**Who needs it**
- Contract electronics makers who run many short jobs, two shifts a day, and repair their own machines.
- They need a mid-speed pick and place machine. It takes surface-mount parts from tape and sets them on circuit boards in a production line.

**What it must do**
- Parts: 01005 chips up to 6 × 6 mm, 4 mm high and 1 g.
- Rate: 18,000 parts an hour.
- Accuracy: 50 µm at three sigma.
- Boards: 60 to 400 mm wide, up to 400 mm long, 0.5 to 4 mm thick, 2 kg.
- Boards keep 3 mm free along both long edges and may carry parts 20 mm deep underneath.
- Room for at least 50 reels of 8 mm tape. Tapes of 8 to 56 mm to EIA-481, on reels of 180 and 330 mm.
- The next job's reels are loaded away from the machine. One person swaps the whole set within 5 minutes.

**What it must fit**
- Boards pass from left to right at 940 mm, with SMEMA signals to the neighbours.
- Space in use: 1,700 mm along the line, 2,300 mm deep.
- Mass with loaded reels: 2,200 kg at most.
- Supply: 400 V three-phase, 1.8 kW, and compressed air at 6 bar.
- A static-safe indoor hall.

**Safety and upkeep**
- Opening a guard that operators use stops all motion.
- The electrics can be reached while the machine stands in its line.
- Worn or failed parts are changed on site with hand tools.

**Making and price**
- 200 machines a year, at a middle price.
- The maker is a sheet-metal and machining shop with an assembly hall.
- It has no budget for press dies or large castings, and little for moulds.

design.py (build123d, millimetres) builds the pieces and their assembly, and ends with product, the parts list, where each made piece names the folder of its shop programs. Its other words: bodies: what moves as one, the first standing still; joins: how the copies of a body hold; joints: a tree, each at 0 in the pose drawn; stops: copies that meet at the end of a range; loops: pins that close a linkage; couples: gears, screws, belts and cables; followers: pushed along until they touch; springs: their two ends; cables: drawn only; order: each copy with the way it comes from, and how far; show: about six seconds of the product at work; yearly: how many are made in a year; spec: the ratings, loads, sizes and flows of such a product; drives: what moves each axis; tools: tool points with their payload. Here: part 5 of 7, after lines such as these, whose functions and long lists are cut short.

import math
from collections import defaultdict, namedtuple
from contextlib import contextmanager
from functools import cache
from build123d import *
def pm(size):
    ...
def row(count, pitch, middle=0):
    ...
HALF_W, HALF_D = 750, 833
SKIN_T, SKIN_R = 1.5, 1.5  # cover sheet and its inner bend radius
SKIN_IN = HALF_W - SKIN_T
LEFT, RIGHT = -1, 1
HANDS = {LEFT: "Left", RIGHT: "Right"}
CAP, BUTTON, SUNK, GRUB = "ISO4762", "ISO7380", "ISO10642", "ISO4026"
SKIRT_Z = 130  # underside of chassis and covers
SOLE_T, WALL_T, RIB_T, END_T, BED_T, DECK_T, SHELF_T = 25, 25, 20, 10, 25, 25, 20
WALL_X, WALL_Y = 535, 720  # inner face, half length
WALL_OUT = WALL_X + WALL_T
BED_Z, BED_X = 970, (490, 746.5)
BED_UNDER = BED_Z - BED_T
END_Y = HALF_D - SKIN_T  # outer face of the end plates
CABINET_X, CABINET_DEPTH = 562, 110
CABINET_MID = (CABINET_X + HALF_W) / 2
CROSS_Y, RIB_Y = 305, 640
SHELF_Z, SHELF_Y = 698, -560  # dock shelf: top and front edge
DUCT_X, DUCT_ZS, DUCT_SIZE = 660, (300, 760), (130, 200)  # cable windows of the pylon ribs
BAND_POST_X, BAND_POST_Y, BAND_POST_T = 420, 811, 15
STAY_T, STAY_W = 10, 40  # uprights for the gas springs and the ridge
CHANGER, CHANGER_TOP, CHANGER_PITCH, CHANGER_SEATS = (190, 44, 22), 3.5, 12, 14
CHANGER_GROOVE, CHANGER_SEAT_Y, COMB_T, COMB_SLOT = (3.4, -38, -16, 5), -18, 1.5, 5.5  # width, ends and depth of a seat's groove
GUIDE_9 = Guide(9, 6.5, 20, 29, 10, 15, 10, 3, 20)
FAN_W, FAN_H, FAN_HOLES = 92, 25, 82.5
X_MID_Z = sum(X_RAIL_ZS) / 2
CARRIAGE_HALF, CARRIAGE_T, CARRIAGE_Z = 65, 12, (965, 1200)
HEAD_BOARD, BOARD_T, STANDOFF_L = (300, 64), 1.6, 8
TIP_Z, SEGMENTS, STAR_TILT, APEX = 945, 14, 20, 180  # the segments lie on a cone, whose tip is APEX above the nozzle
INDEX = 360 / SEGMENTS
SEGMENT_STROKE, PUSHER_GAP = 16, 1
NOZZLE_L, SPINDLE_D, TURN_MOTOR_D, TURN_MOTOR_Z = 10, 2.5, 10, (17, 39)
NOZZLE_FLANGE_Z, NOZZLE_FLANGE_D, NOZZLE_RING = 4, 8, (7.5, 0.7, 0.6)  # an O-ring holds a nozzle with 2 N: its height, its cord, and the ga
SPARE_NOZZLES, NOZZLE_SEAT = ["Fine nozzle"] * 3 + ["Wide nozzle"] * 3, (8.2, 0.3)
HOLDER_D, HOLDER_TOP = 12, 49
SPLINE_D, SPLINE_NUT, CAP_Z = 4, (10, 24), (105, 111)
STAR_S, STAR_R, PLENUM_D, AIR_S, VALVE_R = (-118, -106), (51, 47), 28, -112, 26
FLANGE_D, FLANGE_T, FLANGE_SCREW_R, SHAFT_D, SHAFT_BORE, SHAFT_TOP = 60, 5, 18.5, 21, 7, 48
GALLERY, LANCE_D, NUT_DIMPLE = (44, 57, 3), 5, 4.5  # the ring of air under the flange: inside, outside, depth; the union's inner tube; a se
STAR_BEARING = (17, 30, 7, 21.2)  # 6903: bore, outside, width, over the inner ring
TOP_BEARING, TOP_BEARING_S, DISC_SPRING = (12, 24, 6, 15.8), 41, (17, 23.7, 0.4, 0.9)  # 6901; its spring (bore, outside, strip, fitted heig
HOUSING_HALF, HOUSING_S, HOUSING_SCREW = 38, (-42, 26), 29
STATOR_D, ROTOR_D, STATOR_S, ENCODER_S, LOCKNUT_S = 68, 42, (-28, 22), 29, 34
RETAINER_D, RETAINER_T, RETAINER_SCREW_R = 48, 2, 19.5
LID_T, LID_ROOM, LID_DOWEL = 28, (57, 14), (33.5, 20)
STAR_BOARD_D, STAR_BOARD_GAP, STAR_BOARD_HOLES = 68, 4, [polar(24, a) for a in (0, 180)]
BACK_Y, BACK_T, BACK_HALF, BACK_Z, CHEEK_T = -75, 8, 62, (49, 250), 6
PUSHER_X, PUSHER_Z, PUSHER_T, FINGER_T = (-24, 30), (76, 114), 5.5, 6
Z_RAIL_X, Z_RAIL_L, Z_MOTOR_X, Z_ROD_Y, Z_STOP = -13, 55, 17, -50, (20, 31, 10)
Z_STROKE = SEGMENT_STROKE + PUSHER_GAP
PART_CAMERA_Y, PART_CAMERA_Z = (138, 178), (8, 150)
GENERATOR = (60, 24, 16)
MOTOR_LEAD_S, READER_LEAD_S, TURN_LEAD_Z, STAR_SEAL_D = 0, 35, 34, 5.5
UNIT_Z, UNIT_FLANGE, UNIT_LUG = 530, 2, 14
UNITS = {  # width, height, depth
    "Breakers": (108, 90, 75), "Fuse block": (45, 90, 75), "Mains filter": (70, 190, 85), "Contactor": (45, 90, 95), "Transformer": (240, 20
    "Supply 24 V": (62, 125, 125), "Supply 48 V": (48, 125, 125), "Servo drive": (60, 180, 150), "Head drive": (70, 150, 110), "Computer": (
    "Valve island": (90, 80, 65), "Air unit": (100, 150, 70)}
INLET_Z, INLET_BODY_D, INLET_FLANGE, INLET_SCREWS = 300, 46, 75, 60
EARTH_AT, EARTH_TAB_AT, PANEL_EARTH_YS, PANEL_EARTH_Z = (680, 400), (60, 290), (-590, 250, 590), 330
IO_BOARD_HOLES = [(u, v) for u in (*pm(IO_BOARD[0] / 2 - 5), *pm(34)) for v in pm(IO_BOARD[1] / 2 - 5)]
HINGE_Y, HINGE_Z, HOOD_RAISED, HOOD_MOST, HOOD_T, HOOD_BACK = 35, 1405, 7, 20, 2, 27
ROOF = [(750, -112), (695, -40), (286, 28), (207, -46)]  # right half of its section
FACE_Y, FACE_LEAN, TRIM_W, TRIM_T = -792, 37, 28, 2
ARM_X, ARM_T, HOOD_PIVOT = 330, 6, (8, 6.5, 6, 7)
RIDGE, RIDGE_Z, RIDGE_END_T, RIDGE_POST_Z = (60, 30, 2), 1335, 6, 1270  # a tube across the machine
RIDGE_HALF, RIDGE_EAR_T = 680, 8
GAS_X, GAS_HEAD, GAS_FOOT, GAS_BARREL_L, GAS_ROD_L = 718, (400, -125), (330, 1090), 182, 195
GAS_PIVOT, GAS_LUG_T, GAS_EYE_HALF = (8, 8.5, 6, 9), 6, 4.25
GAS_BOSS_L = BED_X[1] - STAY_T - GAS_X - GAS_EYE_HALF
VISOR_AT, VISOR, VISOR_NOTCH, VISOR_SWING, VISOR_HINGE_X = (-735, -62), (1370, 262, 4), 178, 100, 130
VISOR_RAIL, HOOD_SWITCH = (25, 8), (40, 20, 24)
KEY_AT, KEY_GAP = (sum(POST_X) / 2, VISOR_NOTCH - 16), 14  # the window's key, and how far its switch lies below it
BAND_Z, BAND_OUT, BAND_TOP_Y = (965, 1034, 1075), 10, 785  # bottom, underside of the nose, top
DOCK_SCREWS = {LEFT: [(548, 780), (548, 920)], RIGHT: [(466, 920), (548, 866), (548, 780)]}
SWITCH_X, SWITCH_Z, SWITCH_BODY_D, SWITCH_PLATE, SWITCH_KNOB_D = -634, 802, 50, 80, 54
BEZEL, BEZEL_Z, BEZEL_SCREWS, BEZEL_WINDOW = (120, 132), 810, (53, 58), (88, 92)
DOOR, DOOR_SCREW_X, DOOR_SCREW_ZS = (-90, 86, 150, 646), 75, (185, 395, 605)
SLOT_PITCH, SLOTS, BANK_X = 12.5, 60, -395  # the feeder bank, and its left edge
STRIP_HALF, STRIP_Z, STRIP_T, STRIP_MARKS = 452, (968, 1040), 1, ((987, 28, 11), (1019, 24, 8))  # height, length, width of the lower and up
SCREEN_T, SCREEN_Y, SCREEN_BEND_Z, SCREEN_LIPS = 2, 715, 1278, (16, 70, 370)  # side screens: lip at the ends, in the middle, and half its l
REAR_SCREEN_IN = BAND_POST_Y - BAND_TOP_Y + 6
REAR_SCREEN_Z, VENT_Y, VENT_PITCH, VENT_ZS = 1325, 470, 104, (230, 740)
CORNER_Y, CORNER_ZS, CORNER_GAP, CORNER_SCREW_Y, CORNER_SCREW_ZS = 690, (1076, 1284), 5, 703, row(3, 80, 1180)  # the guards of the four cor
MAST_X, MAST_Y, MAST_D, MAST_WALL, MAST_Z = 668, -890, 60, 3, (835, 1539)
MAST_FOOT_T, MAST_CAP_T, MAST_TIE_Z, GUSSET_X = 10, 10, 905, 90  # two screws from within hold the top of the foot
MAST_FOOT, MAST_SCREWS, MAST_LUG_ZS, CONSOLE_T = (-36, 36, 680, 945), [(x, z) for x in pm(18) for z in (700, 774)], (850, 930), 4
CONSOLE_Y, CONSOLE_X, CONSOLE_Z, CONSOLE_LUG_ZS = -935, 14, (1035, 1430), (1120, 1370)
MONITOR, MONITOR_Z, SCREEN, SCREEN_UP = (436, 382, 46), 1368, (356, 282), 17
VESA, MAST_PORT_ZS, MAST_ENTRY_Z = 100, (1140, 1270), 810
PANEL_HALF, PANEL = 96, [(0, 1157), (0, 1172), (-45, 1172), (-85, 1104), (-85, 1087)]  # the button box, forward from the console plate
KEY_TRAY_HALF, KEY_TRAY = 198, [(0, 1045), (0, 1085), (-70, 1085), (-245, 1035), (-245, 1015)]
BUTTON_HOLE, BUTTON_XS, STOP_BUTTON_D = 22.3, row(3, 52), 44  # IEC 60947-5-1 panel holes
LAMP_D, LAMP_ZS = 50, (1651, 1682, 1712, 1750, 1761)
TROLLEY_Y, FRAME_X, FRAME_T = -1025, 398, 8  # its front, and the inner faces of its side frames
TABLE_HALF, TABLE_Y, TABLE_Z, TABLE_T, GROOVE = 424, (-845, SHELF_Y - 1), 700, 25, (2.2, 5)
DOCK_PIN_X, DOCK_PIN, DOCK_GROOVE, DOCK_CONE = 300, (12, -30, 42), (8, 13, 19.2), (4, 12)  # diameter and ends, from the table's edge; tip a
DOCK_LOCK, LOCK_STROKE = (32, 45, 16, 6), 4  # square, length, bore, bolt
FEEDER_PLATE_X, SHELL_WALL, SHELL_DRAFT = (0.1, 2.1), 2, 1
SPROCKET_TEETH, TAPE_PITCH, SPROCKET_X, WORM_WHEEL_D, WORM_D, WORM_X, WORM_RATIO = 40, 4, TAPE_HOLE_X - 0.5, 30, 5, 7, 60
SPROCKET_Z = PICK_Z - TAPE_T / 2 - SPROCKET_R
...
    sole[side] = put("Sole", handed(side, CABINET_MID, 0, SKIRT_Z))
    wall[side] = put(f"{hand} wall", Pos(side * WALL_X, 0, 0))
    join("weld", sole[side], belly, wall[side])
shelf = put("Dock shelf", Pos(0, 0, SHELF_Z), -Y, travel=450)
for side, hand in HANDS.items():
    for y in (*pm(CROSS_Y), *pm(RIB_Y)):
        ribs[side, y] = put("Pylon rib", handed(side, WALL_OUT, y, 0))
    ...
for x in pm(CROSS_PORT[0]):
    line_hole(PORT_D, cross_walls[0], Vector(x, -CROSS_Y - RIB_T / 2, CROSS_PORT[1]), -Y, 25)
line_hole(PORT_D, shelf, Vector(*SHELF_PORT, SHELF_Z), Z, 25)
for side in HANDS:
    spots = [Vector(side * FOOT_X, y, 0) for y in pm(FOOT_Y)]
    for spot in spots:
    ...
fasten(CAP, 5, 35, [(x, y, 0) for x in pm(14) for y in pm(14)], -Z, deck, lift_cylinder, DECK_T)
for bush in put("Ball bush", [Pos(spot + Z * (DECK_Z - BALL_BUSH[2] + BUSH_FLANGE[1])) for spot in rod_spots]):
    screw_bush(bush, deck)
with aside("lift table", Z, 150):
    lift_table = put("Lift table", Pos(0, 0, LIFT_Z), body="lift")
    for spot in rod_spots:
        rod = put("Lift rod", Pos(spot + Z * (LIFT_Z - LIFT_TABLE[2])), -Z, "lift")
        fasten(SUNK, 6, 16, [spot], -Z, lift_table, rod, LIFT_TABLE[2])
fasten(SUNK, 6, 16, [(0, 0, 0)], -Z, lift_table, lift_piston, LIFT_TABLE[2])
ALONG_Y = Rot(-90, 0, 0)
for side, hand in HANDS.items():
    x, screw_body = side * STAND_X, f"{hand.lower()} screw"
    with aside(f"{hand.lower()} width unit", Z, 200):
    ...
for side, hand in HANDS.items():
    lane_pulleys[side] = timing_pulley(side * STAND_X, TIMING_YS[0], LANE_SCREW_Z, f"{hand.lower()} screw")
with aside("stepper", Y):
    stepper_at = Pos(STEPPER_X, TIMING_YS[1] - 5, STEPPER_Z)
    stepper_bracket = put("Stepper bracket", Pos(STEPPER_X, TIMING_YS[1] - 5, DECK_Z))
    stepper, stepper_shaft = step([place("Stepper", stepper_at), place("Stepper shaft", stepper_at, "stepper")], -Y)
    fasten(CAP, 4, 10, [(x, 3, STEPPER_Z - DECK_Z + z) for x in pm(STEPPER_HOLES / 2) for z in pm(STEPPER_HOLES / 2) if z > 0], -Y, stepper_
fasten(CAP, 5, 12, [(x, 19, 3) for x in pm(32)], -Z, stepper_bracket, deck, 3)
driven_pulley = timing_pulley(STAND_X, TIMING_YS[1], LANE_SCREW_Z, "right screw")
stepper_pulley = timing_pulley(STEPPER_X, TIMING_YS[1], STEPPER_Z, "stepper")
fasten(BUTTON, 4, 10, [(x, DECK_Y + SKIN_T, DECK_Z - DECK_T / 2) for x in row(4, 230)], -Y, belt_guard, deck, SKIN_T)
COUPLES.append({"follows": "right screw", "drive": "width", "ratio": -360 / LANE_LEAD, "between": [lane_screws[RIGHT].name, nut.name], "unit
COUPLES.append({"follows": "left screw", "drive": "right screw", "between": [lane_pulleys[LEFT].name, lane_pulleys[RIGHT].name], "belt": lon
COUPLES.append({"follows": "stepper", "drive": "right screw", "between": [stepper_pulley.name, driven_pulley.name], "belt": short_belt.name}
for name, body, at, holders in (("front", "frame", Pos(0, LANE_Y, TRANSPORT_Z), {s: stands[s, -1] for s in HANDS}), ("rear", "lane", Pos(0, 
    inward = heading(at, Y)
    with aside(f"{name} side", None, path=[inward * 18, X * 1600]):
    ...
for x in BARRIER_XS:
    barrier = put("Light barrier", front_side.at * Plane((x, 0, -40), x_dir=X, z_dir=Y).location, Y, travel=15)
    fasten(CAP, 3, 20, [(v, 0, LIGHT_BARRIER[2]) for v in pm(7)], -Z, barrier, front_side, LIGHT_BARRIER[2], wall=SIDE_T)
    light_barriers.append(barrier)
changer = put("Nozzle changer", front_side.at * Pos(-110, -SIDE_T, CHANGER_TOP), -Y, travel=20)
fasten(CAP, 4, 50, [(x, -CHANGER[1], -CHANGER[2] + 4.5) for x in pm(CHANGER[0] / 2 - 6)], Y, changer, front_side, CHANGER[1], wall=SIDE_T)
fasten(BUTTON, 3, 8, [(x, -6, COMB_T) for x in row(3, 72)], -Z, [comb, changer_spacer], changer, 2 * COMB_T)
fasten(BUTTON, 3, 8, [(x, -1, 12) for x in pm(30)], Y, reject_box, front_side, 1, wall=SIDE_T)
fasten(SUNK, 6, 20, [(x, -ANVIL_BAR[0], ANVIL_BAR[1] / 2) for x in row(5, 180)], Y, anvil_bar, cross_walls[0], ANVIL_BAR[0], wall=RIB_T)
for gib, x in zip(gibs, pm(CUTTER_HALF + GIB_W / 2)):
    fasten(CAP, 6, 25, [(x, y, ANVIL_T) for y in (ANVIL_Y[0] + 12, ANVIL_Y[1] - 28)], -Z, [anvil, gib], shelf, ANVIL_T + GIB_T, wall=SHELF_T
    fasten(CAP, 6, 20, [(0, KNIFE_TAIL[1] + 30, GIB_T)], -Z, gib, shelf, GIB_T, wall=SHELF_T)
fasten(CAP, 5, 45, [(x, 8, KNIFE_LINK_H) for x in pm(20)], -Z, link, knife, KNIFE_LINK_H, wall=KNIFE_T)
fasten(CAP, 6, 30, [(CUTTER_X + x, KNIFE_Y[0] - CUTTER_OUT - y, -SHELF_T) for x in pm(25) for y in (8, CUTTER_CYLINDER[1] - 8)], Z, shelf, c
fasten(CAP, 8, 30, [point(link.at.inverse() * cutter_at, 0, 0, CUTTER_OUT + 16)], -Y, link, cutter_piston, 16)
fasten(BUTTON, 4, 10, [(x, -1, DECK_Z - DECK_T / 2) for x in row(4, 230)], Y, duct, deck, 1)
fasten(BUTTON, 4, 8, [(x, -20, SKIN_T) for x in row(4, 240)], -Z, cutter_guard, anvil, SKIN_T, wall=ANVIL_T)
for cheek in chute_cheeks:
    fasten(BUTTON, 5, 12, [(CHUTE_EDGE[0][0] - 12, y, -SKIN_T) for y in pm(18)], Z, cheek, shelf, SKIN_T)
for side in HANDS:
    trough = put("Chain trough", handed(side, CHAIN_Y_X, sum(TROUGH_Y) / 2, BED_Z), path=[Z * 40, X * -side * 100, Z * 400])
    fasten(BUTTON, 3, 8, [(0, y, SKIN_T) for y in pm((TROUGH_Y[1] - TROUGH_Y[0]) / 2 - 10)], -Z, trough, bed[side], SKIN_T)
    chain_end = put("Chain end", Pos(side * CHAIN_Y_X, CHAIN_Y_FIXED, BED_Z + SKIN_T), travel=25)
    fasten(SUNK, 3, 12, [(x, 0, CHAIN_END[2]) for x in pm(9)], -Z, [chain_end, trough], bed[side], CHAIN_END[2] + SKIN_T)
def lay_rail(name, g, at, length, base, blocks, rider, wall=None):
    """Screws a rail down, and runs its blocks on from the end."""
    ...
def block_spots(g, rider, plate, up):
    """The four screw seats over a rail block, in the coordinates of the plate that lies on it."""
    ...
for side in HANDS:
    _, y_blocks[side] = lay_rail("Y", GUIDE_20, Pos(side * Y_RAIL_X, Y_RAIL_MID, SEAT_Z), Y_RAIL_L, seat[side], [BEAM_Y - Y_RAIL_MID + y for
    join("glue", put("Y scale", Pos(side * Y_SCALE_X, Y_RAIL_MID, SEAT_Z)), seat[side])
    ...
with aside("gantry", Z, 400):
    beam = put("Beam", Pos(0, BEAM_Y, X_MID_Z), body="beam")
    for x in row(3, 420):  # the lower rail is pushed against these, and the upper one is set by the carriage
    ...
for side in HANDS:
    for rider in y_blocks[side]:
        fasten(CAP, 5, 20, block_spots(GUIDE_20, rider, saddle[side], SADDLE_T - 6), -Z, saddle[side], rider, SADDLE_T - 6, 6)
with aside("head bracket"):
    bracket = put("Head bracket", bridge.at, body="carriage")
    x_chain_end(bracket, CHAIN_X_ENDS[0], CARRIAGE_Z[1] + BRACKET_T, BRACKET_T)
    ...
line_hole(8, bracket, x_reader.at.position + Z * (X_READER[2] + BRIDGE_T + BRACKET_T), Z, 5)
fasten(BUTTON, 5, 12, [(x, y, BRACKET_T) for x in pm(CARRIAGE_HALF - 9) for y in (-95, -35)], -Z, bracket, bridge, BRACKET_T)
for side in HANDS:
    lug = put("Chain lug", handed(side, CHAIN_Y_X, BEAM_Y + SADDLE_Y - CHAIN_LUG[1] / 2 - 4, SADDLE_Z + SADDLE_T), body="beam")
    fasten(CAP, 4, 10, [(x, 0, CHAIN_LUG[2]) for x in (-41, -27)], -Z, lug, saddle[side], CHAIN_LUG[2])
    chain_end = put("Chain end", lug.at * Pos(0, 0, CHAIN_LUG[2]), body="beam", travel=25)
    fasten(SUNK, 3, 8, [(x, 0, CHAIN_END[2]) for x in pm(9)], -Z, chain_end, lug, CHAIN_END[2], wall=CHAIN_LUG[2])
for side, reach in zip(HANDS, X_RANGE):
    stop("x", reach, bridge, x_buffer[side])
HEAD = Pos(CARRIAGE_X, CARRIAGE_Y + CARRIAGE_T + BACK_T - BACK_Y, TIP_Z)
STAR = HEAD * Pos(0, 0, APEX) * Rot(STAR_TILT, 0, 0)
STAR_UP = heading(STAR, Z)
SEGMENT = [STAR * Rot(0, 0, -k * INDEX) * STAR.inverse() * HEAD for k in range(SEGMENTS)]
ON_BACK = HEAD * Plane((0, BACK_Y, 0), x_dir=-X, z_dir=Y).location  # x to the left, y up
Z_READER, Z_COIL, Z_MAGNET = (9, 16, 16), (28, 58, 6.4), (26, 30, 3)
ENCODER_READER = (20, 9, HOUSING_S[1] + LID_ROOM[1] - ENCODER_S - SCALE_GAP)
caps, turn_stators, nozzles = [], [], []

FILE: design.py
with aside("head", Y, 200):
    back = put("Head back", HEAD, Y, "carriage")
    z_rail_at = ON_BACK * Pos(-Z_RAIL_X, BACK_Z[0] + Z_STOP[2] + 1 + Z_RAIL_L / 2, 0)
    _, (z_block,) = lay_rail("Z", GUIDE_9, z_rail_at, Z_RAIL_L, back, [10], "pusher", BACK_T)
    z_coil = put("Z coil", ON_BACK * Pos(-Z_MOTOR_X, BACK_Z[0] + Z_STOP[2] + 1 + Z_COIL[1] / 2, 0), Y, "carriage")
    fasten(SUNK, 3, 12, [(Z_MOTOR_X, BACK_Y - BACK_T, z) for z in (70, 108)], Y, back, z_coil, BACK_T, wall=Z_COIL[2])
    z_reader = put("Z read head", ON_BACK * Pos(Z_READER[0] / 2 + 1.1 - PUSHER_X[0], 86, 0), Y, "carriage")
    fasten(SUNK, 2, 12, [(PUSHER_X[0] - 1.1 - Z_READER[0] / 2, BACK_Y - BACK_T, 86 + z) for z in pm(4)], Y, back, z_reader, BACK_T)
    with aside("pusher", Y):
        pusher = put("Pusher", HEAD * Pos(0, BACK_Y + GUIDE_9.height, 0), Y, "pusher")
        z_magnet = put("Z magnet", ON_BACK * Pos(-Z_MOTOR_X, sum(PUSHER_Z) / 2, GUIDE_9.height - Z_MAGNET[2]), -Y, "pusher")
        z_scale = put("Z scale", pusher.at * Plane((PUSHER_X[0], PUSHER_T / 2, sum(PUSHER_Z) / 2), x_dir=Y, z_dir=-X).location, -X, "pusher")
        finger = put("Pusher finger", HEAD * Pos(0, 0, PUSHER_Z[1]), body="pusher")
        fasten(CAP, 3, 12, [(x, BACK_Y + GUIDE_9.height + PUSHER_T / 2, FINGER_T) for x in pm(14)], -Z, finger, pusher, FINGER_T)
        force_sensor = put("Force sensor", HEAD * Pos(0, 0, CAP_Z[1] + PUSHER_GAP), -Z, "pusher")
        join("glue", pusher, z_magnet, z_scale)
        join("glue", finger, force_sensor)
    fasten(BUTTON, 3, 8, block_spots(GUIDE_9, z_block, pusher, PUSHER_T), -Y, pusher, z_block, PUSHER_T)
    z_spring = put("Z spring", HEAD * Pos(0, Z_ROD_Y, BACK_Z[0] + Z_STOP[2]), -Z, "carriage")
    z_stops = [put("Z stop", HEAD * Pos(0, BACK_Y, z), way, "carriage", 20) for z, way in ((BACK_Z[0], -Z), (PUSHER_Z[1] + FINGER_T, Z))]
    for z_stop in z_stops:
        fasten(SUNK, 3, 16, [point(HEAD.inverse() * z_stop.at, x, -BACK_T, Z_STOP[2] / 2) for x in pm(5)], Y, back, z_stop, BACK_T)
    join("glue", put("Z spring rod", HEAD * Pos(0, Z_ROD_Y, BACK_Z[0] + 0.5), -Z, "carriage", 85), *z_stops)

    with aside("star drive", Y, 150):
        star = put("Star", STAR, STAR_UP, "star")
        shaft = put("Star shaft", STAR, STAR_UP, "star")  # boss and rim are set in flange sealant
        fasten(CAP, 2.5, 12, [(*polar(FLANGE_SCREW_R, 2 * k * INDEX), STAR_S[1] + FLANGE_T) for k in range(SEGMENTS // 2)], -Z, shaft, star, FLANGE_T + GALLERY[2])
        valves = []
        for k, at in enumerate(SEGMENT):
            body, spoke = f"segment {k + 1}", STAR * Rot(0, 0, -90 - k * INDEX)
            hole_in(star, point(at, 0, 0, HOLDER_TOP + SPLINE_NUT[1]), heading(at, -Z), SPLINE_NUT[0], SPLINE_NUT[1], reamed=True)
            hole_in(star, point(spoke, STAR_R[0], 0, AIR_S), heading(spoke, -X), 3, STAR_R[0] - PLENUM_D / 2 + 1)
            hole_in(star, point(spoke, VALVE_R, 0, STAR_S[0]), STAR_UP, 4, STAR_S[1] - STAR_S[0] - 2, reamed=True)
            valves.append(put("Vacuum valve", spoke * Pos(VALVE_R, 0, 0), -STAR_UP, "star", 15))
            up = heading(at, Z)
            with aside(body, -up, 70):
                holder = put("Segment holder", at, up, body)
                stator, rotor = step([place("Turn stator", at, body), place("Turn rotor", at, f"nozzle {k + 1}")], -up, 30)
                nut, _ = step([place("Spline nut", at, "star"), place("Spline shaft", at, body)], up, 10)
                nozzle, o_ring = step([place(piece, at, rotor.body) for piece in ("Nozzle", "Nozzle ring")], -up, 10)
                nozzles.append(nozzle)
            tip = point(spoke, -AIR_S * math.tan(math.radians(STAR_TILT)) + NUT_DIMPLE, 0, AIR_S)
            set_screw(4, 4, star, point(STAR.inverse(), tip), heading(STAR.inverse() * spoke, -X), 5)  # in sealant; it also plugs the air way
            spring = put("Segment spring", at * Pos(0, 0, HOLDER_TOP + SPLINE_NUT[1]), up, body, 40)
            caps.append(put("Segment cap", at, up, body, 8))
            turn_stators.append(stator)
            join("glue", star, valves[-1])  # the retaining compound also seals the air ways
            join("glue", holder, stator)
            join("press", rotor, o_ring)
            joint(body, "slide", "star", body, point(at, 0, 0, HOLDER_TOP), up, range=(-SEGMENT_STROKE, 0))
            joint(f"turn {k + 1}", "hinge", body, rotor.body, point(at, 0, 0, TURN_MOTOR_Z[0]), up)
            stop(body, 0, holder, nut)
            drive(f"turn {k + 1}", stator, rotor, 0.002, 0.005, 1800)
            FOLLOWERS.append({"joint": body, "between": [caps[-1].name, force_sensor.name], "toward": 1})
            SPRINGS.append({"copy": spring.name, "from": ["star", spring.at.position], "to": [body, point(at, 0, 0, CAP_Z[0])]})
        under_star = STAR * Pos(0, 0, STAR_S[0]) * Rot(180, 0, 0)
        line_hole(STAR_SEAL_D, star, under_star.position, -STAR_UP, 5)  # seals the slip ring's lead
        put("Board spacer", [under_star * Pos(*spot, 0) for spot in STAR_BOARD_HOLES], -STAR_UP, "star", 10)
        star_board = put("Star board", under_star * Pos(0, 0, STAR_BOARD_GAP), -STAR_UP, "star")
        fasten(CAP, 2.5, 10, [(*spot, BOARD_T) for spot in STAR_BOARD_HOLES], -Z, star_board, star, BOARD_T + STAR_BOARD_GAP)
        with aside("star housing", STAR_UP, 120):
            housing = put("Star housing", STAR, STAR_UP, "carriage")
            bearing_at = STAR * Pos(0, 0, HOUSING_S[0])
            inner, outer = step([place("Star bearing inner", bearing_at, "star"), place("Star bearing outer", bearing_at, "carriage")], -STAR_UP, 20)
            join("press", outer, housing)
            join("press", inner, shaft)  # a push fit, which the locknut clamps
            retainer = put("Bearing retainer", STAR * Pos(0, 0, HOUSING_S[0]), -STAR_UP, "carriage")
            fasten(BUTTON, 3, 8, [(*polar(RETAINER_SCREW_R, a), -RETAINER_T) for a in range(45, 360, 90)], Z, retainer, housing, RETAINER_T)
            star_stator = put("Star stator", STAR * Pos(0, 0, STATOR_S[0]), STAR_UP, "carriage")
            join("glue", star_stator, housing)
        put("Rotor spacer", STAR * Pos(0, 0, HOUSING_S[0] + STAR_BEARING[2]), STAR_UP, "star", 90)
        star_rotor = put("Star rotor", STAR * Pos(0, 0, STATOR_S[0]), STAR_UP, "star", 80)
        join("glue", star_rotor, shaft)
        put("Encoder disc", STAR * Pos(0, 0, STATOR_S[1]), STAR_UP, "star")
        put("Locknut", STAR * Pos(0, 0, ENCODER_S), STAR_UP, "star")
        bearing_at = STAR * Pos(0, 0, TOP_BEARING_S)
        inner, _ = step([place("Top bearing inner", bearing_at, "star"), place("Top bearing outer", bearing_at, "carriage")], STAR_UP, 20)
        join("press", inner, shaft)
        put("Disc spring", bearing_at * Pos(0, 0, TOP_BEARING[2]), STAR_UP, "carriage", 10)
        with aside("housing lid", STAR_UP):
            lid = put("Housing lid", STAR * Pos(0, 0, HOUSING_S[1]), STAR_UP, "carriage")
            encoder_reader = put("Encoder reader", lid.at * Pos(0, -21, LID_ROOM[1] - ENCODER_READER[2]), -STAR_UP, "carriage")
            fasten(SUNK, 2, 20, [(x, -21, LID_T) for x in pm(6)], -Z, lid, encoder_reader, LID_T - LID_ROOM[1])
            for turn in (Rot(), TURNED):
                dowel(3, 10, lid, housing, point(lid.at * turn, *LID_DOWEL, 0), -STAR_UP)
        fasten(CAP, 4, 35, [(x, y, LID_T) for x in pm(HOUSING_SCREW) for y in pm(HOUSING_SCREW)], -Z, lid, housing, LID_T)
        slip_ring, slip_rotor = step([place("Slip ring case", lid.at * Pos(0, 0, LID_T), "carriage"), place("Slip ring rotor", lid.at * Pos(0, 0, LID_T), "star")], STAR_UP, 170)
        join("glue", slip_rotor, shaft)
        fasten(CAP, 3, 8, [(*polar(20.5, a), 3) for a in (30, 210)], -Z, slip_ring, lid, 3)
    cheeks = {}
    for side in HANDS:
        cheeks[side] = cheek = put("Head cheek", HEAD * Pos(side * (HOUSING_HALF + CHEEK_T / 2), 0, 0), X * side, "carriage")
        fasten(SUNK, 3, 16, [(side * (HOUSING_HALF + CHEEK_T / 2), BACK_Y - BACK_T, z) for z in (75, 130, 228)], Y, back, cheek, BACK_T)
        spots = [point(cheek.at.inverse() * STAR, side * (HOUSING_HALF + CHEEK_T), y, s) for y in pm(27) for s in (-27, 4)]
        fasten(CAP, 4, 12, spots, X * -side, cheek, housing, CHEEK_T)
    part_camera = put("Part camera", HEAD, Y, "carriage")
    for side, cheek in cheeks.items():
        fasten(CAP, 4, 12, [(side * CHEEK_T / 2, y, PART_CAMERA_Z[1] - 18) for y in row(2, 22, sum(PART_CAMERA_Y) / 2)], X * -side, cheek, part_camera, CHEEK_T)
    generator = put("Vacuum generator", cheeks[RIGHT].at * Plane((CHEEK_T / 2, 90, 126), x_dir=Y, z_dir=X).location, X, "carriage")
    fasten(CAP, 3, 20, [(x, -3, GENERATOR[2]) for x in pm(22)], -Z, generator, cheeks[RIGHT], GENERATOR[2], wall=CHEEK_T)
    for x in pm(BACK_HALF - 9):
        pin_at = point(HEAD, x, BACK_Y - BACK_T, X_MID_Z - TIP_Z + 28)
        hole_in(back, pin_at, Y, 4, BACK_T, reamed=True)
        hole_in(carriage, pin_at, -Y, 4.1, CARRIAGE_T, reamed=True)
        join("press", put("Head dowel", Plane(pin_at + Y * BACK_T, z_dir=-Y).location, Y, "carriage", 20), back)
PIECES["Head dowel"] = {"bought": "ISO2338 4x16"}
fasten(CAP, 5, 16, [(x, BACK_Y, z) for x in pm(BACK_HALF - 9) for z in (BACK_Z[0] + 13, BACK_Z[1] - 23)], -Y, back, carriage, BACK_T, wall=CARRIAGE_T)
for x, piece in zip(row(CHANGER_SEATS, CHANGER_PITCH), SPARE_NOZZLES):
    at = changer.at * Pos(x, CHANGER_SEAT_Y, -NOZZLE_FLANGE_Z - NOZZLE_SEAT[1])
    join("rests", put(piece, at, path=[Z * 0.5, Y * -16, Z * 10]), changer)

joint("star", "hinge", "carriage", "star", point(STAR, 0, 0, HOUSING_S[0]), STAR_UP)
joint("z", "slide", "carriage", "pusher", z_block.at.position, Z, range=(-Z_STROKE, 0))
stop("z", 0, finger, z_stops[1])
stop("z", -Z_STROKE, pusher, z_stops[0])
# The star has 1.2 g m2: a step takes 15.5 ms at the peak torque, and 20 ms keeps the motor at its rated heat.
drive("star", star_stator, star_rotor, 3, 9, 3400)
drive("z", z_coil, z_magnet, 12, 36, 1000)
SPRINGS.append({"copy": z_spring.name, "from": ["carriage", z_spring.at.position], "to": ["pusher", point(HEAD, 0, Z_ROD_Y, PUSHER_Z[1])]})


# Electrics and air
def on_wall(side, y, z=UNIT_Z):
    return Plane((side * WALL_OUT, y, z), x_dir=Y * side, z_dir=X * side).location


def hang(piece, at, base):
    w, h, _ = UNITS[piece]
    unit = put(piece, at, heading(at, Z), travel=25)
    fasten(CAP, 5, 12, [(u, v, UNIT_FLANGE) for u in (pm(w / 2 - 10) if w > 150 else [0]) for v in pm((h + UNIT_LUG) / 2)], -Z, unit, base, UNIT_FLANGE)
    return unit

supply_48, supply_24, safety_relay, contactor_2, contactor_1, transformer, mains_filter, breakers = (hang(piece, on_wall(LEFT, y), wall[LEFT]) for piece, y in (
    ("Supply 48 V", -470), ("Supply 24 V", -370), ("Safety relay", -255), ("Contactor", -170), ("Contactor", -85), ("Transformer", 150), ("Mains filter", 400), ("Breakers", 540)))
y_drive = {side: hang("Servo drive", on_wall(side, -580), wall[side]) for side in HANDS}
fuse_block = hang("Fuse block", on_wall(LEFT, -522), wall[LEFT])
x_drive, head_drive, valve_island, computer = (hang(piece, on_wall(RIGHT, y), wall[RIGHT]) for piece, y in (
    ("Servo drive", -500), ("Head drive", -400), ("Valve island", -220), ("Computer", 470)))
hang("Air unit", Plane((DUCT_X, -RIB_Y - RIB_T / 2, UNIT_Z), x_dir=X, z_dir=-Y).location, ribs[RIGHT, -RIB_Y])
for side, spot in ((LEFT, EARTH_AT), *[(side, (y, PANEL_EARTH_Z)) for side in HANDS for y in PANEL_EARTH_YS]):
    fasten(CAP, 6, 20, [(0, 0, 10)], -Z, put("Earth lug", on_wall(side, *spot), X * side, travel=20), wall[side], 10)
put("Board spacer", [on_wall(RIGHT, 0) * Pos(*spot, 0) for spot in IO_BOARD_HOLES], X, travel=10)
io_board = put("Conveyor board", on_wall(RIGHT, 0) * Pos(0, 0, STAR_BOARD_GAP), X)
fasten(CAP, 3, 12, [(*spot, BOARD_T) for spot in IO_BOARD_HOLES], -Z, io_board, wall[RIGHT], BOARD_T + STAR_BOARD_GAP)


# The rear switch sees a key under the rear hood
with aside("rear screen", Z, 130):
    rear_screen = put("Rear screen", Pos(0, BAND_POST_Y, 0))
    rear_switch = put("Hood switch", Plane((0, BAND_POST_Y - REAR_SCREEN_IN - SKIN_T, REAR_SCREEN_Z - 12), x_dir=X, z_dir=-Y).location, -Y)
    fasten(BUTTON, 3, 8, [point(rear_screen.at.inverse() * rear_switch.at, x, 0, -SKIN_T) for x in pm(15)], -Y, rear_screen, rear_switch, SKIN_T)
for side in HANDS:
    fasten(BUTTON, 4, 10, [(side * x, -SKIN_T, 1000) for x in (STRIP_HALF - 15, 560)], Y, rear_screen, band_post[side, 1], SKIN_T, wall=BAND_POST_T, path=[Y * -60])


# Ridge and hoods
def hood_at(end, angle):
    return (TURNED if end > 0 else Rot()) * Pos(0, -HINGE_Y, HINGE_Z) * Rot(-angle, 0, 0)


def gas_length(angle):
    return (point(hood_at(-1, angle), 0, -GAS_HEAD[0], GAS_HEAD[1]) - Vector(0, -GAS_FOOT[0], GAS_FOOT[1])).length


GAS_ROOM = (gas_length(0) - GAS_ROD_L, gas_length(HOOD_MOST) - GAS_ROD_L + 6)  # the piston's travel ends the hood's
with aside("ridge", Z, 130):
    ridge = put("Ridge tube", Pos(0, 0, RIDGE_Z))
    legs = {side: put("Ridge leg", handed(side, 0, 0, 0), X * side) for side in HANDS}
    ears = {side: put("Ridge ear", Pos(side * (ARM_X + (ARM_T + RIDGE_EAR_T) / 2 + 0.25), 0, RIDGE_Z)) for side in HANDS}
    join("weld", ridge, *legs.values(), *ears.values())
for side in HANDS:
    fasten(CAP, 6, 14, [(BED_X[1] - STAY_T - RIDGE_END_T, y, RIDGE_POST_Z - 90) for y in pm(STAY_W / 2)], X, legs[side], ridge_post[side], RIDGE_END_T, wall=STAY_T)

hole("Hood arm", (-ARM_T / 2, 0, 0), X, HOOD_PIVOT[0] + 0.2, ARM_T, reamed=True)
for end, name, angle in ((-1, "front hood", HOOD_RAISED), (1, "rear hood", 0)):
    at = hood_at(end, angle)
    on_slope = at * Pos(0, FACE_Y, ROOF[0][1]) * Rot(90 - FACE_LEAN, 0, 0)
    with aside(name, Z, 200):
        roof = put("Hood roof", at, body=name)
        brow = put("Hood face", on_slope, heading(on_slope, Z), name)
        arms = put("Hood arm", [at * Pos(x, 0, 0) for x in pm(ARM_X)], -Z, name)
        lugs = dict(zip(HANDS, put("Hood lug", [at * Pos(0, -GAS_HEAD[0], 0) * turn for turn in (TURNED, Rot())], -Z, name)))
        join("weld", roof, brow, *arms, *lugs.values())
        join("weld", brow, *arms)
        if end < 0:
            bar = put("Hinge bar", at * Pos(0, VISOR_AT[0] + 2, ROOF[3][1] - HOOD_T), -Z, name)
            join("weld", roof, bar)
        else:
            join("glue", roof, put("Switch key", at * Pos(0, FACE_Y + 70, ROOF[3][1] - HOOD_T - HOOD_SWITCH[2]), -Z, name))
        join("glue", put("Hood trim", on_slope, heading(on_slope, -Z), name, 10), brow)  # structural tape
        if end < 0:
            leaves = []
            for x in pm(VISOR_HINGE_X):
                hinge_at = at * Pos(x, *VISOR_AT)
                window_hinge, leaf = step([place("Window hinge", hinge_at, name), place("Window hinge leaf", hinge_at, "window")], -Z)
                fasten(SUNK, 4, 8, [(v, 24, 4) for v in (-30, -10)], Z, window_hinge, bar, 4, wall=ARM_T)
                leaves.append(leaf)
            with aside("window", -Z):
                window = put("Window", at * Pos(0, *VISOR_AT), body="window")
                window_rail = put("Window rail", window.at * Pos(0, 24, -8 - VISOR[2]), -Z, "window")
                join("glue", window, window_rail)  # structural tape
                key = put("Switch key", window.at * Pos(*KEY_AT, -8), body="window")
                fasten(BUTTON, 3, 10, [(KEY_AT[0] + x, KEY_AT[1], -8 - VISOR[2]) for x in pm(15)], Z, window, key, VISOR[2])
            for leaf, x in zip(leaves, pm(VISOR_HINGE_X)):
                fasten(BUTTON, 4, 16, [(x + v, 0, -VISOR_RAIL[1]) for v in (10, 30)], Z, [window_rail, window], leaf, VISOR_RAIL[1] + VISOR[2], wall=4)
            # The window swings with the hood open too; it has least room with the hood shut
            joint("window", "hinge", name, "window", window.at.position, -X, range=(0, VISOR_SWING), after={name: -angle}, holds_by=[window_hinge.name, leaf.name])
    for side in HANDS:
        pivot(HOOD_PIVOT, ears[side], Vector(side * (ARM_X + ARM_T / 2 + 0.25), end * HINGE_Y, HINGE_Z), X * side, RIDGE_EAR_T, path=[X * -side * 16, Y * end * 60, Z * -150])
        strut = f"{name} {HANDS[side].lower()} spring"
        head, foot = point(at, -end * side * GAS_X, -GAS_HEAD[0], GAS_HEAD[1]), Vector(side * GAS_X, end * GAS_FOOT[0], GAS_FOOT[1])
        barrel, rod = step([place("Gas spring barrel", Plane(head, x_dir=X, z_dir=head - foot).location, strut + " barrel"),
                            place("Gas spring rod", Plane(foot, x_dir=X, z_dir=head - foot).location, strut + " rod")], Y * end, 30)
        pivot(GAS_PIVOT, spring_boss[side, end], foot + X * side * GAS_EYE_HALF, X * side, GAS_BOSS_L, path=[X * -side * 420] + [Y * 150, Z * -400] * (end > 0))
        pivot(GAS_PIVOT, lugs[-end * side], head - X * side * GAS_EYE_HALF, X * -side)
        joint(strut + " rod", "hinge", "frame", strut + " rod", foot, X)
        joint(strut + " barrel", "slide", strut + " rod", strut + " barrel", head, (head - foot).normalized(), range=[gas_length(a) - gas_length(angle) for a in (0, HOOD_MOST)])
        LOOPS.append({"between": [strut + " barrel", name], "at": head, "axis": X})
    joint(name, "hinge", "frame", name, at.position, X * end, range=(-angle, HOOD_MOST - angle), holds_by=[barrel.name, rod.name])
    for limit in (-angle, HOOD_MOST - angle):
        stop(name, limit, rod, barrel)


# Covers
front = {side: Pos(side * CABINET_MID, -HALF_D, 0) for side in HANDS}
cabinets = {(side, -1): put(f"{hand} cabinet", front[side], -Y, travel=130) for side, hand in HANDS.items()}
with aside("inlet cabinet", Y, 130):
    cabinets[LEFT, 1] = put("Rear cabinet", Pos(-CABINET_MID, HALF_D, 0) * TURNED)
    earth_tab = put("Earth tab", Plane((-CABINET_X - SKIN_T, HALF_D - EARTH_TAB_AT[0], EARTH_TAB_AT[1]), x_dir=Y, z_dir=-X).location, -Y)
    join("weld", earth_tab, cabinets[LEFT, 1])
cabinets[RIGHT, 1] = put("Rear cabinet", Pos(CABINET_MID, HALF_D, 0) * TURNED, Y, travel=130)
for (side, end), cabinet in cabinets.items():
    for way in (-1, 1):
        fasten(BUTTON, 5, 12, [(way * (HALF_W - CABINET_X) / 2, 30, SKIRT_Z + SOLE_T / 2)], X * -way, cabinet, sole[side], SKIN_T)
    if end > 0:
        fasten(BUTTON, 5, 10, [(x, 0, 900) for x in pm(DOOR_SCREW_X)], Y, cabinet, end_plate[side, end], SKIN_T, wall=END_T)
for side, piece in ((LEFT, "Mains inlet"), (RIGHT, "Line inlet")):
    inlet = put(piece, cabinets[side, 1].at * Pos(0, 0, INLET_Z), Y)
    fasten(BUTTON, 4, 16, [(x, -4, z) for x in pm(INLET_SCREWS / 2) for z in pm(INLET_SCREWS / 2)], Y, [inlet, cabinets[side, 1]], end_plate[side, 1], 4 + SKIN_T, wall=END_T)
door = put("Service door", front[RIGHT], -Y)
fasten(BUTTON, 4, 12, [(x, -SKIN_T, z) for x in pm(DOOR_SCREW_X) for z in DOOR_SCREW_ZS], Y, [door, cabinets[RIGHT, -1]], end_plate[RIGHT, -1], 2 * SKIN_T, wall=END_T)
switch_at = Pos(SWITCH_X, -END_Y, SWITCH_Z)
main_switch, switch_knob = step([place("Main switch", switch_at), place("Main switch knob", switch_at, "main switch")], -Y, 90)
joint("main switch", "hinge", "frame", "main switch", switch_at.position, -Y, range=(0, 90), holds_by=[main_switch.name, switch_knob.name])
fasten(SUNK, 4, 12, [(v, -4, v) for v in pm(31)], Y, main_switch, end_plate[LEFT, -1], 4, wall=END_T)
bezel = put("Switch bezel", Pos(SWITCH_X, -HALF_D, BEZEL_Z), -Y)
fasten(BUTTON, 4, 12, [(x, -SKIN_T, z) for x in pm(BEZEL_SCREWS[0]) for z in pm(BEZEL_SCREWS[1])], Y, [bezel, cabinets[LEFT, -1]], end_plate[LEFT, -1], 2 * SKIN_T, wall=END_T)
for side, hand in HANDS.items():
    cover = put(f"{hand} dock cover", Pos(0, -HALF_D, 0), -Y, travel=260)
    fasten(BUTTON, 4, 10, [(side * x, 0, z) for x, z in DOCK_SCREWS[side]], Y, cover, hanger[side], SKIN_T, wall=END_T)
over_posts = [Y * 15, Z * 150, Y * -200]  # strip and backing come in over the band posts, and are lowered behind them
strip = put("Slot strip", Pos(0, -BAND_POST_Y, 0), path=over_posts)
backing = put("Slot backing", Pos(0, STRIP_T - BAND_POST_Y, 0), path=over_posts)
for side in HANDS:
    fasten(BUTTON, 4, 10, [(side * (STRIP_HALF - 15), STRIP_T, z) for z in (1000, 1030)], -Y, [backing, strip], band_post[side, -1], 2 * STRIP_T, wall=BAND_POST_T)
rear_panel = put("Rear panel", Pos(0, WALL_Y, 0), Y, travel=130)
screens, shut_window = {}, hood_at(-1, 0) * Pos(0, *VISOR_AT) * Rot(-VISOR_SWING, 0, 0)
for side in HANDS:
    fasten(BUTTON, 5, 12, [(side * (WALL_X + WALL_T / 2), SKIN_T, z) for z in (200, 550, 880)], -Y, rear_panel, wall[side], SKIN_T)
    with aside(f"{HANDS[side].lower()} side screen", (side * 0.6, 0, -0.8), 120):
        screens[side] = screen = put("Side screen", handed(side, SKIN_IN, 0, 0))
        nuts = {(y, z): clinch(screen, Vector(side * (SKIN_IN - SCREEN_T), y, z), X * -side) for y in pm(CORNER_SCREW_Y) for z in CORNER_SCREW_ZS}
    if side == LEFT:
        pane = put("Left corner pane", shut_window, -X, travel=160)
    else:
        with aside("switch pane", X, 160):  # the front switch sees its key only when hood and window are both shut
            pane = put("Right corner pane", shut_window)
            below_key = KEY_AT[1] + HOOD_SWITCH[1] + KEY_GAP
            front_switch = put("Hood switch", shut_window * Pos(KEY_AT[0], below_key, -8), heading(shut_window, Z))
            fasten(BUTTON, 3, 10, [(KEY_AT[0] + x, below_key, -8 - VISOR[2]) for x in pm(15)], Z, pane, front_switch, VISOR[2])
    corners = (pane, put("Rear corner", Pos(0, 0, sum(CORNER_ZS) / 2) * Rot(0, 180 * (side == LEFT), 0), X * side))
    for (y, z), nut in nuts.items():
        corner, t, length = (corners[0], VISOR[2], 10) if y < 0 else (corners[1], SKIN_T, 6)
        back = corner.at.inverse()
        fasten(BUTTON, 3, length, [point(back, side * (SKIN_IN + t), y, z)], heading(back, X * -side), corner, nut, t + SCREEN_T)
    fasten(BUTTON, 5, 10, [(0, y, SCREEN_BEND_Z - 30) for y in pm(STAY_W / 2)], -X, screen, ridge_post[side], SCREEN_T, wall=STAY_T)
    side_band = put("Side band", screen.at, X * side)
    for end in (-1, 1):
        fasten(BUTTON, 5, 12, [(SKIN_T, side * end * (BAND_POST_Y + BAND_POST_T / 2), BED_Z + 50)], -X, side_band, band_post[side, end], SKIN_T)
    fasten(BUTTON, 5, 12, [(SKIN_T, 0, BED_Z + 50)], -X, [side_band, screen], ridge_post[side], SKIN_T + SCREEN_T, wall=STAY_T)
for end, piece in ((-1, "Front band"), (1, "Rear band")):
    band = put(piece, Pos(0, end * HALF_D, 0) * (TURNED if end > 0 else Rot()), Y * end)
    for side in HANDS:
        fasten(BUTTON, 4, 10, [(-end * side * x, HALF_D - BAND_POST_Y - BAND_POST_T / 2, BAND_Z[2]) for x in (450, 720)], -Z, band, band_post[side, end], SKIN_T)


# Console: mast, lugs, plates and tray are TIG welded; the button box is screwed on
mast_at, console_at = Pos(MAST_X, MAST_Y, 0), Pos(MAST_X + CONSOLE_X, CONSOLE_Y, 0)
FOOT_REACH, PLATE_REACH = -HALF_D - MAST_FOOT_T - MAST_Y, MAST_Y - CONSOLE_Y - CONSOLE_T


def on_sheet(corners, k, x, along):
    """A place on the outer face of a folded sheet, so far down its facet k."""
    a, b = (Vector(x, *p) for p in corners[k:k + 2])
    down = (b - a).normalized()
    return console_at * Plane(a + down * along, x_dir=X, z_dir=down.cross(X)).location


for z in MAST_PORT_ZS:
    hole("Mast", (0, -MAST_D / 2, z), Y, 22, MAST_WALL + 3)
with aside("console", -Y, 100):
    mast = put("Mast", mast_at)
    foot_lugs = put("Mast foot lug", [mast_at * Pos(0, 0, z) for z in MAST_LUG_ZS[::-1]], -Z, travel=110)
    mast_foot = put("Mast foot", Pos(MAST_X, -HALF_D, 0), Y)
    plate_lugs = [put("Mast lug", mast_at * Pos(0, 0, z) * TURNED, Z, travel=440) for z in CONSOLE_LUG_ZS]
    console_plate = put("Console plate", console_at, -Y)
    mast_cap = put("Mast cap", mast_at * Pos(0, 0, MAST_Z[1]))
    key_tray = put("Keyboard tray", console_at, -Y)
    join("weld", mast, *foot_lugs, *plate_lugs, mast_cap)
    join("weld", mast_foot, *foot_lugs)
    join("weld", console_plate, *plate_lugs, key_tray)
    join("weld", key_tray, *put("Tray gusset", [console_at * Pos(x, 0, 0) for x in pm(GUSSET_X)], -Z))
    with aside("button box", -Y):
        button_panel = put("Button panel", console_at, -Y)
        panel_nuts = [clinch(button_panel, point(console_at, x, -SKIN_T, PANEL[0][1] + 6), -Y) for x in pm(PANEL_HALF - 15)]
        join("weld", button_panel, *[put("Button cheek", console_at * Pos(x, 0, 0), X * x) for x in pm(PANEL_HALF + SKIN_T / 2)])
        buttons = []
        for x, piece in zip(BUTTON_XS, ("Push button", "Stop button", "Push button")):
            at = on_sheet(PANEL, 2, x, 38)
            hole_in(button_panel, at.position, heading(at, -Z), BUTTON_HOLE, SKIN_T)
            buttons.append(step([place(piece, at), *([place("Stop collar", at)] if piece == "Stop button" else [])], heading(at, Z))[0])
            put("Button nut", at * Pos(0, 0, -SKIN_T - 5), heading(at, -Z), travel=32)
    for x, nut in zip(pm(PANEL_HALF - 15), panel_nuts):
        fasten(BUTTON, 3, 8, [(x, CONSOLE_T, PANEL[0][1] + 6)], -Y, console_plate, nut, CONSOLE_T)
    keyboard = put("Keyboard", on_sheet(KEY_TRAY, 2, 0, 102), Z)
    fasten(BUTTON, 4, 6, [point(key_tray.at.inverse() * keyboard.at, x, 0, -SKIN_T) for x in pm(150)], heading(key_tray.at.inverse() * keyboard.at, Z), key_tray, keyboard, SKIN_T)
    key_ports = [on_sheet(KEY_TRAY, 1, -26, 40), on_sheet(KEY_TRAY, 2, -26, 50)]
    for at in key_ports:
        hole_in(key_tray, at.position, heading(at, -Z), 14, SKIN_T)
        line_hole(14, key_tray, point(at, 0, 0, -SKIN_T), heading(at, -Z), 5)
    line_hole(MAST_D - 2 * MAST_WALL, mast, point(mast_at, 0, 0, MAST_Z[0]), -Z)
    monitor_at = console_at * Pos(0, 0, MONITOR_Z)
    monitor, _ = step([place("Monitor", monitor_at), place("Monitor glass", monitor_at)], -Y)
    fasten(CAP, 4, 12, [(x, CONSOLE_T, MONITOR_Z + z) for x in pm(VESA / 2) for z in pm(VESA / 2)], -Y, console_plate, monitor, CONSOLE_T)
    lamp = step([place(name, mast_at * Pos(0, 0, z)) for name, z in zip(LAMP_TIERS, (MAST_Z[1] + MAST_CAP_T, *LAMP_ZS))], Z)[0]
    tap_in(mast_cap, lamp.at.position, -Z, 10, MAST_CAP_T, MAST_CAP_T)
fasten(CAP, 6, 20, [(x, -MAST_FOOT_T, z) for x, z in MAST_SCREWS], Y, [mast_foot, cabinets[RIGHT, -1]], end_plate[RIGHT, -1], MAST_FOOT_T + SKIN_T, wall=END_T)
mast_entry = Vector(MAST_X, -HALF_D - MAST_FOOT_T, MAST_ENTRY_Z)
for copy in (mast_foot, cabinets[RIGHT, -1], end_plate[RIGHT, -1]):
    hole_in(copy, mast_entry, Y, 25, MAST_FOOT_T + SKIN_T + END_T)
line_hole(25, mast_foot, mast_entry, -Y, 23)
fasten(CAP, 8, 20, [(MAST_X - CABINET_MID + x, END_T, MAST_TIE_Z) for x in pm(18)], -Y, [end_plate[RIGHT, -1], cabinets[RIGHT, -1]], mast_foot, END_T + SKIN_T, wall=MAST_FOOT_T, path=[Y * 130, X * 150])

# The side panels and doors go on last
for side, screen in screens.items():
    for end, tab_y in zip((-1, 0, 1), PANEL_EARTH_YS):
        with aside(f"{HANDS[side].lower()} side cover {end + 2}", X * side):
            panel = put("Side door" if end else "Side panel", screen.at * (Pos(SKIN_T, 0, 0) * TURNED if end == -side else Pos()), X * side)
            join("weld", panel, put("Earth tab", Plane((side * SKIN_IN, tab_y, PANEL_EARTH_Z), x_dir=Y, z_dir=X * -side).location, X * -side))
            if end == side:
                fan = put("Cabinet fan", panel.at * Plane((0, VENT_Y + VENT_PITCH / 2, VENT_ZS[1]), x_dir=Y, z_dir=-X).location, X * -side)
                fasten(BUTTON, 4, 12, [(SKIN_T, VENT_Y + VENT_PITCH / 2 + y, VENT_ZS[1] + z) for y in pm(FAN_HOLES / 2) for z in pm(FAN_HOLES / 2)], -X, panel, fan, SKIN_T)
        back = panel.at.inverse()
        inward = heading(back, X * -side)
        if end:
            fasten(BUTTON, 5, 12, [point(back, side * HALF_W, end * y, BED_UNDER + 10) for y in (340, 690)], inward, [panel, screen], bed[side], SKIN_T + SCREEN_T)
            fasten(BUTTON, 5, 12, [point(back, side * HALF_W, end * 340, SKIRT_Z + SOLE_T / 2)], inward, panel, sole[side], SKIN_T)
        for y in [end * RIB_Y] if end else pm(CROSS_Y):
            fasten(BUTTON, 5, 12, [point(back, side * HALF_W, y, z) for z in ((200, 530) if end else (200, 900))], inward, panel, ribs[side, y], SKIN_T)


def feeder_drive(name, plate, y, z, turn, piece, shift=0):
    """A motor and a worm turn a wheel on a ball bearing, with that piece on its hub."""
    axis = plate.at * Pos(0, y, z)
    motor_at = axis * Pos(0, 0, -WORM_DROP) * turn
    worm_at = motor_at * Pos(WORM_X, 0, 0)
    axle = put("Sprocket axle", axis, X)
    fasten(SUNK, 2, 6, [(FEEDER_PLATE_X[0], y, z)], X, plate, axle, 2, wall=6.4)
    with aside(name + " wheel", X, 12):
        wheel = put("Worm wheel", axis, X, name)
        bearing_at = axis * Pos(FEEDER_BEARING_X, 0, 0) * Rot(0, 90, 0)
        inner, outer = step([place("Feeder bearing inner", bearing_at), place("Feeder bearing outer", bearing_at, name)], -X, 10)
        output = put(piece, axis * Pos(shift, 0, 0), -X, name, 10)
        join("glue", wheel, output)
    motor, shaft = step([place("Feeder motor", motor_at), place("Feeder motor shaft", worm_at, name + " worm")], X, 12)
    worm = put("Worm", worm_at * Pos(0, -5, 0) * ALONG_Y, heading(worm_at, Y), shaft.body, 12)
    fasten(SUNK, 2, 6, [point(plate.at.inverse() * motor_at, FEEDER_PLATE_X[0], *spot) for spot in zip((FEEDER_MOTOR_Y[0] + 5, FEEDER_MOTOR_Y[1] - 5), pm(4.5))], X, plate, motor, 2)
    join("press", wheel, outer)
    join("press", inner, axle)
    join("glue", worm, shaft)
    joint(name, "hinge", "frame", name, axis.position + X * WORM_X, heading(turn, Y).cross(-Z))
    joint(shaft.body, "hinge", "frame", shaft.body, point(worm_at, 0, FEEDER_MOTOR_Y[1], 0), heading(worm_at, Y))
    COUPLES.append({"follows": shaft.body, "drive": name, "ratio": WORM_RATIO, "between": [worm.name, wheel.name], "unit": True})
    drive(name, motor, shaft, 0.15, 0.3, 600)
    return output


def peel_roller(name, plate, pulley):
    """A belt from the peel drive turns a roller with a tyre, clear of the worm's grease."""
    axis, body = plate.at * Pos(0, ROLLER_Y, ROLLER_Z), name + " roller"
    with aside(body, X, 12):
        roller = put("Peel roller", axis, X, body)
        join("press", roller, put("Peel tyre", axis * Pos(TYRE_X, 0, 0) * Rot(0, 90, 0), X, body, 10))
    pivot(ROLLER_PIN, plate, point(axis, FEEDER_PLATE_X[1], 0, 0), -X, ROLLER_PIN[3])
    belt_at = pulley.at * Plane((sum(PEEL_GROOVE_X) / 2 - PEEL_BELT / 2, 0, 0), x_dir=PEEL_RUN, z_dir=PEEL_RUN.cross(X)).location
    belt = put("Peel belt", belt_at, in_place="wound")
    joint(body, "hinge", "frame", body, point(axis, TYRE_X, 0, 0), X)
    COUPLES.append({"follows": body, "drive": name, "between": [roller.name, pulley.name], "belt": belt.name})


# The dock: a socket, and two bolts that the computer draws back to let the trolley go
TABLE_PLUG, DOCK_SOCKET, PLUG_X, PEEL_RUN = (44, 142, 40), (44, 36, 43), 26 - FRAME_X, Vector(0, ROLLER_Y - PEEL_Y, ROLLER_Z - PEEL_Z)
dock_spots = [Vector(x, TABLE_Y[1], SHELF_Z - SHELF_T / 2) for x in pm(DOCK_PIN_X)]
dock_socket = put("Dock socket", Pos(PLUG_X, TABLE_Y[1] + DOCK_SOCKET[1] / 2, SHELF_Z - SHELF_T) * Rot(180, 0, 0), -Z)
fasten(CAP, 4, 50, [(x, 0, DOCK_SOCKET[2]) for x in pm(14)], -Z, dock_socket, shelf, DOCK_SOCKET[2])
dock_locks, dock_bolts = {}, []
for (side, hand), spot, play in zip(HANDS.items(), dock_spots, (0.1, 0.4)):  # the rails set the table's height, and the left pin its place along X
    name, at = f"{hand.lower()} dock lock", Pos(spot.X, spot.Y + sum(DOCK_GROOVE[1:]) / 2, SHELF_Z - SHELF_T)
    hole_in(shelf, spot + Y, Y, DOCK_PIN[0] + play, DOCK_PIN[2] + 2, reamed=True, cone=16)
    hole_in(shelf, at.position, Z, DOCK_LOCK[3] + 0.2, SHELF_T / 2)
    dock_locks[side], bolt = step([place("Dock lock", at), place("Dock bolt", at, name)], -Z)
    fasten(CAP, 4, 55, [(x, 8, -DOCK_LOCK[1]) for x in pm(11.5)], Z, dock_locks[side], shelf, DOCK_LOCK[1])
    joint(name, "slide", "frame", name, at.position, Z, range=(-LOCK_STROKE, 0))
    drive(name, dock_locks[side], bolt, 15, 15, 100)
    for end in (-LOCK_STROKE, 0):
        stop(name, end, bolt, dock_locks[side])
    dock_bolts.append(bolt)

COUPLER, COUPLER_LEAD_X = (SLOTS * SLOT_PITCH - 30, 18, 14), BANK_X + 2.6 * SLOT_PITCH
hole("Nose block", (WORM_X, NOSE_YS[0], SPROCKET_Z - WORM_DROP), Y, 2.03, 7, reamed=True)
feeders = []
